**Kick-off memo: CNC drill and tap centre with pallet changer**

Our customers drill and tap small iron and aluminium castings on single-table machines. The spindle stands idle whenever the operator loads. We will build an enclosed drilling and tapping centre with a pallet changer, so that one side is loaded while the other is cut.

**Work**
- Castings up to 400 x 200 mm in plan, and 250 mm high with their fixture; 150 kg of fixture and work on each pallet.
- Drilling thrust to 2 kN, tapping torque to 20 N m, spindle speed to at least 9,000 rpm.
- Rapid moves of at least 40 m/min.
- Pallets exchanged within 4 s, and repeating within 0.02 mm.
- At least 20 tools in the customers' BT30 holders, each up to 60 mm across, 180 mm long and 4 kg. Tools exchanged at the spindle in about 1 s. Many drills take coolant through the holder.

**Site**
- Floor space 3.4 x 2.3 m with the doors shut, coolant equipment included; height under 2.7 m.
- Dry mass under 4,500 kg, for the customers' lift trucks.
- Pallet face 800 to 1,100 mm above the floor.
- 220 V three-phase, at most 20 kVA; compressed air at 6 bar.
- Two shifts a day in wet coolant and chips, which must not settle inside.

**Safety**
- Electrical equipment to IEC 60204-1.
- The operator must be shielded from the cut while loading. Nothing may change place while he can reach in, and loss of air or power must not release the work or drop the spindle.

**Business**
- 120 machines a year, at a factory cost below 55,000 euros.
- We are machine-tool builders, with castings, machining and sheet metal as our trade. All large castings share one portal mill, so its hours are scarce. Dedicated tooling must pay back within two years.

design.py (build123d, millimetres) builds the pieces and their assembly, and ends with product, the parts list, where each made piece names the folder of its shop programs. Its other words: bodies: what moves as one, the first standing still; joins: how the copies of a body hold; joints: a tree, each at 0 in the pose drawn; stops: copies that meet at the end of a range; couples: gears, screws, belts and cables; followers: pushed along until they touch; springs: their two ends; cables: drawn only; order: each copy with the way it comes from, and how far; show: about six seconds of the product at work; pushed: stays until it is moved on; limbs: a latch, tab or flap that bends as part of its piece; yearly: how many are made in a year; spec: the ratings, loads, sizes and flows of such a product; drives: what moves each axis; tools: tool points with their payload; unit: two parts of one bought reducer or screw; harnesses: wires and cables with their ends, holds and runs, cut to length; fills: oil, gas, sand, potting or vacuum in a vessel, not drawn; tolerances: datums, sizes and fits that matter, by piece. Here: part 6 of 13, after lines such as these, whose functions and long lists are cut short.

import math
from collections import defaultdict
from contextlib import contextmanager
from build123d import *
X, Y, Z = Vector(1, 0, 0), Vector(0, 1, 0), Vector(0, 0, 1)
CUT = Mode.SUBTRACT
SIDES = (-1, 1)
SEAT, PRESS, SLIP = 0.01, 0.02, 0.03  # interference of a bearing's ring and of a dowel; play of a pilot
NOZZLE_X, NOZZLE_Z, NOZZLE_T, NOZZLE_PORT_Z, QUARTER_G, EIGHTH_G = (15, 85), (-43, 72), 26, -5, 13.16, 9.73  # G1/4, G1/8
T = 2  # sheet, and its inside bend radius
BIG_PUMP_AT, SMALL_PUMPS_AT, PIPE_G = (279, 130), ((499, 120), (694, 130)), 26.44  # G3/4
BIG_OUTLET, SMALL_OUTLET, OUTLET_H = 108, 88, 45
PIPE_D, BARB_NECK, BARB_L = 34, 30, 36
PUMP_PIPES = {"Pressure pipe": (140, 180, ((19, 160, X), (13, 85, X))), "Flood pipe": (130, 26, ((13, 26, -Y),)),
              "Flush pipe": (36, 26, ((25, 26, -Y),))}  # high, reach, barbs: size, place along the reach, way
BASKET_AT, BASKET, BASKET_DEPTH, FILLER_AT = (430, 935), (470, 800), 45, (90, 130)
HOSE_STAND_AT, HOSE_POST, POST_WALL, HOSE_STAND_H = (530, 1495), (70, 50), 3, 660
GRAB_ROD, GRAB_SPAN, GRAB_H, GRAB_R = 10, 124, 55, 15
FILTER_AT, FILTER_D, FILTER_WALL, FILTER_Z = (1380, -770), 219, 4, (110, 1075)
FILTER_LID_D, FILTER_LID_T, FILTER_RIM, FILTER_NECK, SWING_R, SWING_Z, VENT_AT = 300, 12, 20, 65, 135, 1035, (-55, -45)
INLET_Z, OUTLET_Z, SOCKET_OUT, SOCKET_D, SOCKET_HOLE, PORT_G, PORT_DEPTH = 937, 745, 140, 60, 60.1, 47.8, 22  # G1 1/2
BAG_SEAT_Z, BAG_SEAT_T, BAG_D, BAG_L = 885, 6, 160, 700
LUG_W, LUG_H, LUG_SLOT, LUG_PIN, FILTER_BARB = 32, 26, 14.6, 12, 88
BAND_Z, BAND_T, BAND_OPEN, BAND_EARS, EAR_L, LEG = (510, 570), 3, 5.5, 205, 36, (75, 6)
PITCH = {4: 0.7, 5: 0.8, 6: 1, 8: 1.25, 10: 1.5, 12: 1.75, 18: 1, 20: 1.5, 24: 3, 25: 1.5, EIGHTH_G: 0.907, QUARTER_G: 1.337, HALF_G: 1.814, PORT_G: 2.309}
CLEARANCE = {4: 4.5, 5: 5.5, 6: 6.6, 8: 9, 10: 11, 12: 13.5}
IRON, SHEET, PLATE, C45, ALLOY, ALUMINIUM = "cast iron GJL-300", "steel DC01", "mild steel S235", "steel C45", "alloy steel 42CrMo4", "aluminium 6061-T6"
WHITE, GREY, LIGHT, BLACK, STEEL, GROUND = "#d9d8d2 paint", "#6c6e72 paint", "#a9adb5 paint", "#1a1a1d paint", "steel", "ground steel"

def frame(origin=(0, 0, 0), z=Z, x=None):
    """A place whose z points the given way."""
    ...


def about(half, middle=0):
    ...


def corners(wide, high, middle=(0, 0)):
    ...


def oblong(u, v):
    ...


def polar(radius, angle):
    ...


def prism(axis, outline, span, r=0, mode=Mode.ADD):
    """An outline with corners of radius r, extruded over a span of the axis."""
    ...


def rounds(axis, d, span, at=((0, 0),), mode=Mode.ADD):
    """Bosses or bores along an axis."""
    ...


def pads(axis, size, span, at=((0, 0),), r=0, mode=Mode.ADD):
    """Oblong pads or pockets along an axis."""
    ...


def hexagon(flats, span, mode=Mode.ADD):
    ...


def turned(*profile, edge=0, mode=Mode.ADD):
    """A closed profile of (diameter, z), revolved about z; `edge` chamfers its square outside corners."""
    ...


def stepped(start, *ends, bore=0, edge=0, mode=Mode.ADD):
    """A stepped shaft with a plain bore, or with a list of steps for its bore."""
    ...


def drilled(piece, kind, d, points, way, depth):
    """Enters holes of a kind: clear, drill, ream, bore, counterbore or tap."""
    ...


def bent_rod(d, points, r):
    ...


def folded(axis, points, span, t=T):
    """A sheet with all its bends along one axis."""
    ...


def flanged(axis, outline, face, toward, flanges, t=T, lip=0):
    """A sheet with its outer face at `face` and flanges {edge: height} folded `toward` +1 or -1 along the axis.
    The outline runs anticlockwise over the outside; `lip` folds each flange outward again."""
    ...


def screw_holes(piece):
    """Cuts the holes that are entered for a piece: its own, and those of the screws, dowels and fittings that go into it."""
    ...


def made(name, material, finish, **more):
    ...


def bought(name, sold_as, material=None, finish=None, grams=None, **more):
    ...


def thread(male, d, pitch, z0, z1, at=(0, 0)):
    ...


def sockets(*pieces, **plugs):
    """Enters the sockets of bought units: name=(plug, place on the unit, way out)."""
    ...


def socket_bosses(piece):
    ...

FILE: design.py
@made("Chip basket", SHEET, "#4d4340 paint")
def make_chip_basket():
    with BuildPart() as p:
        flanged("Z", corners(*BASKET), T - BASKET_DEPTH, 1, dict.fromkeys(range(4), BASKET_DEPTH), lip=22)
        pads("Z", (120, 3), (T - BASKET_DEPTH, 2 * T - BASKET_DEPTH), [(x, 30 * k) for x in (-140, 0, 140) for k in range(-12, 13)], mode=CUT)
    return p.part


@made("Lifting handle", PLATE, "#3c3c40 paint")
def make_lifting_handle():
    with BuildPart() as p:
        bent_rod(GRAB_ROD, [(s * GRAB_SPAN / 2, 0, z) for s in SIDES for z in (GRAB_H, 0)[::s]], GRAB_R)
    return p.part


sockets("Pressure pump", power=("M17 4", (102, 38, 140), Y))
sockets("Coolant pump", power=("M17 4", (81, 38, 150), Y))


@bought("Pressure pump", "multistage coolant immersion pump 30 L/min, 10 bar, 220 deep, 1100 W, 220 V", "cast iron and aluminium", BLACK, 19000,
        threads=[thread(False, PIPE_G, 1.814, OUTLET_H - 16, OUTLET_H, (0, -BIG_OUTLET))])
@bought("Coolant pump", "coolant immersion pump 63 L/min, 170 deep, 250 W, 220 V", "cast iron and aluminium", BLACK, 6500,
        threads=[thread(False, PIPE_G, 1.814, OUTLET_H - 16, OUTLET_H, (0, -SMALL_OUTLET))])
def make_pump(name, motor, high, deep, foot, outlet):
    with BuildPart() as p:
        stepped(-deep, (foot, 55 - deep), (45, 0), (motor - 40, 55), (motor - 8, high - 85), (motor, high))
        fillet(p.edges().sort_by(Axis.Z)[-1], 14)
        stepped(high - 2, (motor - 44, high), bore=20, mode=CUT)  # fan grille
        with Locations((0, 0, 65)):
            with PolarLocations(motor / 2 - 4, 20, 9):
                Box(7, 3, high - 150, align=(Align.CENTER, Align.CENTER, Align.MIN))  # fins
        pads("Z", (motor + 16, motor + 16), (0, 10), r=14)
        prism("Z", oblong(about(20), (-outlet - 20, 0)), (0, OUTLET_H), 18)
        pads("X", (76, 84), (0, motor / 2 + 40), [(0, high - 62 if motor < 150 else 140)], 12)  # terminal box
        with Locations((0, -outlet, OUTLET_H)):
            CounterBoreHole(9, PIPE_G / 2, 16, 32)  # G3/4 port
        socket_bosses(name)
        screw_holes(name)
    return p.part


PIPE_STUD = [thread(True, PIPE_G, 1.814, -14, 0)]


@bought("Pressure pipe", "G3/4 riser with check valve, elbows, tee and hose barbs 19 and 13", "brass", "#b9b29a paint", 1500, threads=PIPE_STUD)
@bought("Flood pipe", "G3/4 riser with check valve, elbow and hose barb 13", "brass", "#b9b29a paint", 800, threads=PIPE_STUD)
@bought("Flush pipe", "G3/4 elbow with hose barb 25", "brass", "#b9b29a paint", 300, threads=PIPE_STUD)
def make_pump_pipe(name):
    high, reach, barbs = PUMP_PIPES[name]
    with BuildPart() as p:
        bent_rod(PIPE_D, [(0, 0, 0), (0, 0, high), (0, -reach, high)], 20)
        stepped(-14, (PIPE_G, 0))
        hexagon(38, (0, 12))
        if high > 100:
            hexagon(42, (40, 85))  # check valve
        tips = [(d, Plane(barb(name, k))) for k, (d, _, _) in enumerate(barbs)]
        for d, tip in tips:
            with BuildSketch(tip.offset(-BARB_L)):
                RegularPolygon(PIPE_D / 2 - 1, 6)
            extrude(amount=-BARB_NECK)
            with BuildSketch(tip):
                Circle(d / 2)
            extrude(amount=-BARB_L)
        for d, tip in tips:
            with Locations(tip):
                Hole(d / 2 - 2.5, BARB_L + BARB_NECK + 5)
        with BuildPart(mode=CUT):
            bent_rod(18, [(0, 0, -14), (0, 0, high), (0, 4 - reach, high)], 20)
    return p.part


def barb(name, k=0):
    """The tip of a pump pipe's hose barb."""
    high, _, barbs = PUMP_PIPES[name]
    _, along, way = barbs[k]
    return frame((0, -along, high), way) * level(BARB_NECK + BARB_L)


@made("Hose post", PLATE, "#8a8480 paint")
def make_hose_post():
    with BuildPart() as p:
        pads("Z", HOSE_POST, (0, HOSE_STAND_H), r=2 * POST_WALL)
        pads("Z", [size - 2 * POST_WALL for size in HOSE_POST], (0, HOSE_STAND_H), r=POST_WALL, mode=CUT)
    return p.part


@made("Hose post foot", PLATE, GREY)
def make_hose_post_foot():
    with BuildPart() as p:
        pads("Z", (130, 90), (0, 6), r=6)
        rounds("Z", 8, (0, 6), mode=CUT)  # vents the post
        screw_holes("Hose post foot")
    return p.part


@made("Hose shelf", SHEET, WHITE)
def make_hose_shelf():
    with BuildPart() as p:
        folded("X", [(-55, -30), (-55, T / 2), (55, T / 2), (55, -30)], (-170, 45))
        pads("Z", (110, 60), (0, T), [(-107, 0)], 25, CUT)
    return p.part


# ======== Bag filter ========

HOOP_END = Vector(polar((FILTER_D + BAND_T) / 2, BAND_OPEN))
EAR_ROOT = HOOP_END + Vector(polar(2.5 * BAND_T, BAND_OPEN - 90))
EAR_HOLES = [(EAR_ROOT.X + EAR_L - 13, z) for z in about(16, sum(BAND_Z) / 2)]


@made("Filter shell", PLATE, BLACK)
def make_filter_shell():
    with BuildPart() as p:
        stepped(FILTER_Z[0], (FILTER_D, FILTER_Z[1] - FILTER_NECK), bore=FILTER_D - 2 * FILTER_WALL)
        for s, z in ((-1, INLET_Z), (1, OUTLET_Z)):
            rounds("X", SOCKET_HOLE, (0, s * FILTER_D), [(0, z)], CUT)
    return p.part


@made("Filter bottom", PLATE, BLACK)
def make_filter_bottom():
    with BuildPart() as p:
        with BuildSketch(Plane.XZ):
            Ellipse(FILTER_D / 2, 55)
            Ellipse(FILTER_D / 2 - FILTER_WALL, 55 - FILTER_WALL, mode=CUT)
            Rectangle(FILTER_D, 60, align=(Align.MIN, Align.MAX), mode=Mode.INTERSECT)
        revolve(axis=Axis.Z)
    return p.part


@made("Filter rim", PLATE, BLACK)
def make_filter_rim():
    """Its thick neck carries the lugs of the lid's bolts."""
    with BuildPart() as p:
        stepped(-FILTER_NECK, (FILTER_D, -FILTER_RIM), (236, 0), bore=[(BAG_D + 24, -4), (214, 0)], edge=0.5)  # with the O-ring's seat
    return p.part


@made("Basket seat", PLATE, BLACK)
def make_basket_seat():
    """Lies between inlet and outlet, so that all coolant goes through the bag."""
    with BuildPart() as p:
        stepped(-BAG_SEAT_T, (FILTER_D - 2 * FILTER_WALL - 0.2, 0), bore=BAG_D + 0.6)
    return p.part


@bought("Filter basket", "perforated filter basket 160 x 700 with flange and felt bag of 25 micron", "stainless steel 304", STEEL, 1900)
def make_filter_basket():
    with BuildPart() as p:
        stepped(-BAG_L, (BAG_D, 0), (BAG_D + 20, 4))
        rounds("Z", BAG_D - 4, (2 - BAG_L, 4), mode=CUT)
        for axis in "XY":
            pads(axis, (3, BAG_L - 80), about(BAG_D), [(18 * k, -BAG_L / 2) for k in range(-2, 3)], mode=CUT)
    return p.part


@made("Filter lid", "pressure vessel steel P355", BLACK)
def make_filter_lid():
    with BuildPart() as p:
        stepped(0, (FILTER_LID_D, FILTER_LID_T))
        with BuildSketch():
            with PolarLocations(SWING_R + 15, 3):
                SlotCenterToCenter(30, 14)
        extrude(amount=FILTER_LID_T, mode=CUT)
        screw_holes("Filter lid")
    return p.part


@bought("Vent cock", "air vent cock G1/4, 16 bar", "brass", "nickel", 45, threads=[thread(True, QUARTER_G, PITCH[QUARTER_G], -9, 0)])
def make_vent_cock():
    """Lets the air out as the filter fills, and the pressure before its lid is undone."""
    with BuildPart() as p:
        stepped(-9, (QUARTER_G, 0), (13, 22), (6, 28), (18, 34))
        hexagon(17, (0, 7))
        rounds("X", 7, (0, 18), [(0, 16)])
        rounds("Z", 5, (-9, 12), mode=CUT)
        rounds("X", 3, (0, 18), [(0, 16)], CUT)
    return p.part


@made("Filter lug", PLATE, BLACK)
def make_filter_lug():
    with BuildPart() as p:
        prism("Z", oblong((FILTER_D / 2 - 15, SWING_R + LUG_H / 2), about(LUG_W / 2)), about(LUG_H / 2), 4)
        rounds("Z", FILTER_D, about(LUG_H), mode=CUT)
        prism("Z", oblong((SWING_R - 18, SWING_R + 30), about(LUG_SLOT / 2)), about(LUG_H), 4.5, CUT)
        drilled("Filter lug", "ream", LUG_PIN - PRESS, [(SWING_R, LUG_W / 2, 0)], -Y, LUG_W)
        screw_holes("Filter lug")
    return p.part


@bought("Swing bolt", "eye bolt DIN 444 M12 x 100", "steel", "zinc steel", 110, threads=[thread(True, 12, 1.75, 30, 100)])
def make_swing_bolt():
    with BuildPart() as p:
        stepped(0, (12, 100))
        rounds("Y", 25, about(7))
        rounds("Y", LUG_PIN + 0.1, about(7), mode=CUT)
    return p.part


@bought("Eye nut", "eye nut M12, ring 58", "steel", "zinc steel", 160, threads=[thread(False, 12, 1.75, 0, 28)])
def make_eye_nut():
    with BuildPart() as p:
        turned((0, 0), (30, 0), (22, 24), (0, 24))
        with Locations(frame((0, 0, 45), Y)):
            Torus(24, 5)
        rounds("Z", 12, (0, 28), mode=CUT)
    return p.part


@made("Filter socket", PLATE, BLACK)
def make_filter_socket():
    with BuildPart() as p:
        stepped(-42, (SOCKET_D, 0), bore=[(PORT_G + 1.2, -PORT_DEPTH), (PORT_G, 0)], edge=1)  # G1 1/2 port
    return p.part


@bought("Filter barb", "reducing bush G1 1/2 with hose barb 19", "brass", "#a39a82 paint", 480, threads=[thread(True, PORT_G, 2.309, -18, 0)])
def make_filter_barb():
    with BuildPart() as p:
        stepped(-18, (PORT_G, 0), (25, FILTER_BARB - BARB_L), (19, FILTER_BARB))
        hexagon(55, (0, 16))
        hexagon(34, (16, 36))
        rounds("Z", 14, (-18, FILTER_BARB), mode=CUT)
    return p.part


@made("Filter band", PLATE, BLACK)
def make_filter_band():
    with BuildPart() as p:
        stepped(BAND_Z[0], (FILTER_D + 2 * BAND_T, BAND_Z[1]), bore=FILTER_D)
        prism("Z", [(0, 0), *[polar(FILTER_D, s * BAND_OPEN) for s in SIDES]], BAND_Z, mode=CUT)
        for s in SIDES:
            folded("Z", [(at.X, s * at.Y) for at in (HOOP_END, EAR_ROOT, EAR_ROOT + X * EAR_L)], BAND_Z, BAND_T)
        rounds("Y", CLEARANCE[8], about(EAR_L), EAR_HOLES, CUT)
    return p.part


@made("Filter leg", PLATE, BLACK)
def make_filter_leg():
    wide, t = LEG
    upright = FILTER_D / 2 + BAND_T + t / 2
    with BuildPart() as p:
        folded("Y", [(upright, BAND_Z[1] - 8), (upright, t / 2), (upright + 78, t / 2)], about(wide / 2), t)
        rounds("Z", 16, (0, t), [(upright + 50, 0)], CUT)
    return p.part


# ======== Fitting: where each copy goes, on which body, with which screws, in the order of assembly ========

PLACES, BODIES, ORDER, JOINS = defaultdict(list), defaultdict(list), [], []
BENCH = {"steps": ORDER, "body": "frame"}
BODIES["frame"] = []


def on(body):
    BENCH["body"] = body


def point(place, *at):
    return (place * Pos(*at)).position


def heading(place, way=Z):
    return point(place, *way) - place.position


def place_of(copy):
    piece, _, number = copy.rpartition("-")
    return PLACES[piece][int(number) - 1]


def new(piece, place=Pos(), body=None):
    PLACES[piece].append(place)
    copy = f"{piece}-{len(PLACES[piece])}"
    BODIES[body or BENCH["body"]].append(copy)
    return copy


def step(copies, *moves, **more):
    """One step of the order: the moves lead from the copies' place outward."""
    way = {"path": [list(m) for m in moves]} if len(moves) > 1 else {"from": list(moves[0].normalized()), "travel": moves[0].length} if moves else {}
    BENCH["steps"].append({"put": list(copies), **(way if BENCH["steps"] else {}), **more})


def last_put():
    return BENCH["steps"][-1]["put"][0]


def put(piece, place=Pos(), *moves, **joins):
    """Puts one copy, and joins it: weld=copy or copies, press=..., and so on."""
    copy = new(piece, place)
    step([copy], *moves)
    for kind, others in joins.items():
        JOINS.extend([copy, other, kind] for other in ([others] if isinstance(others, str) else others))
    return copy


@contextmanager
def aside(name, *moves, **more):
    """What is put within is built on the bench first, and goes in as one."""
    outer, BENCH["steps"] = BENCH["steps"], []
    yield
    outer.append({"group": name, "steps": BENCH["steps"]})
    BENCH["steps"] = outer
    step([f"@{name}"], *moves, **more)
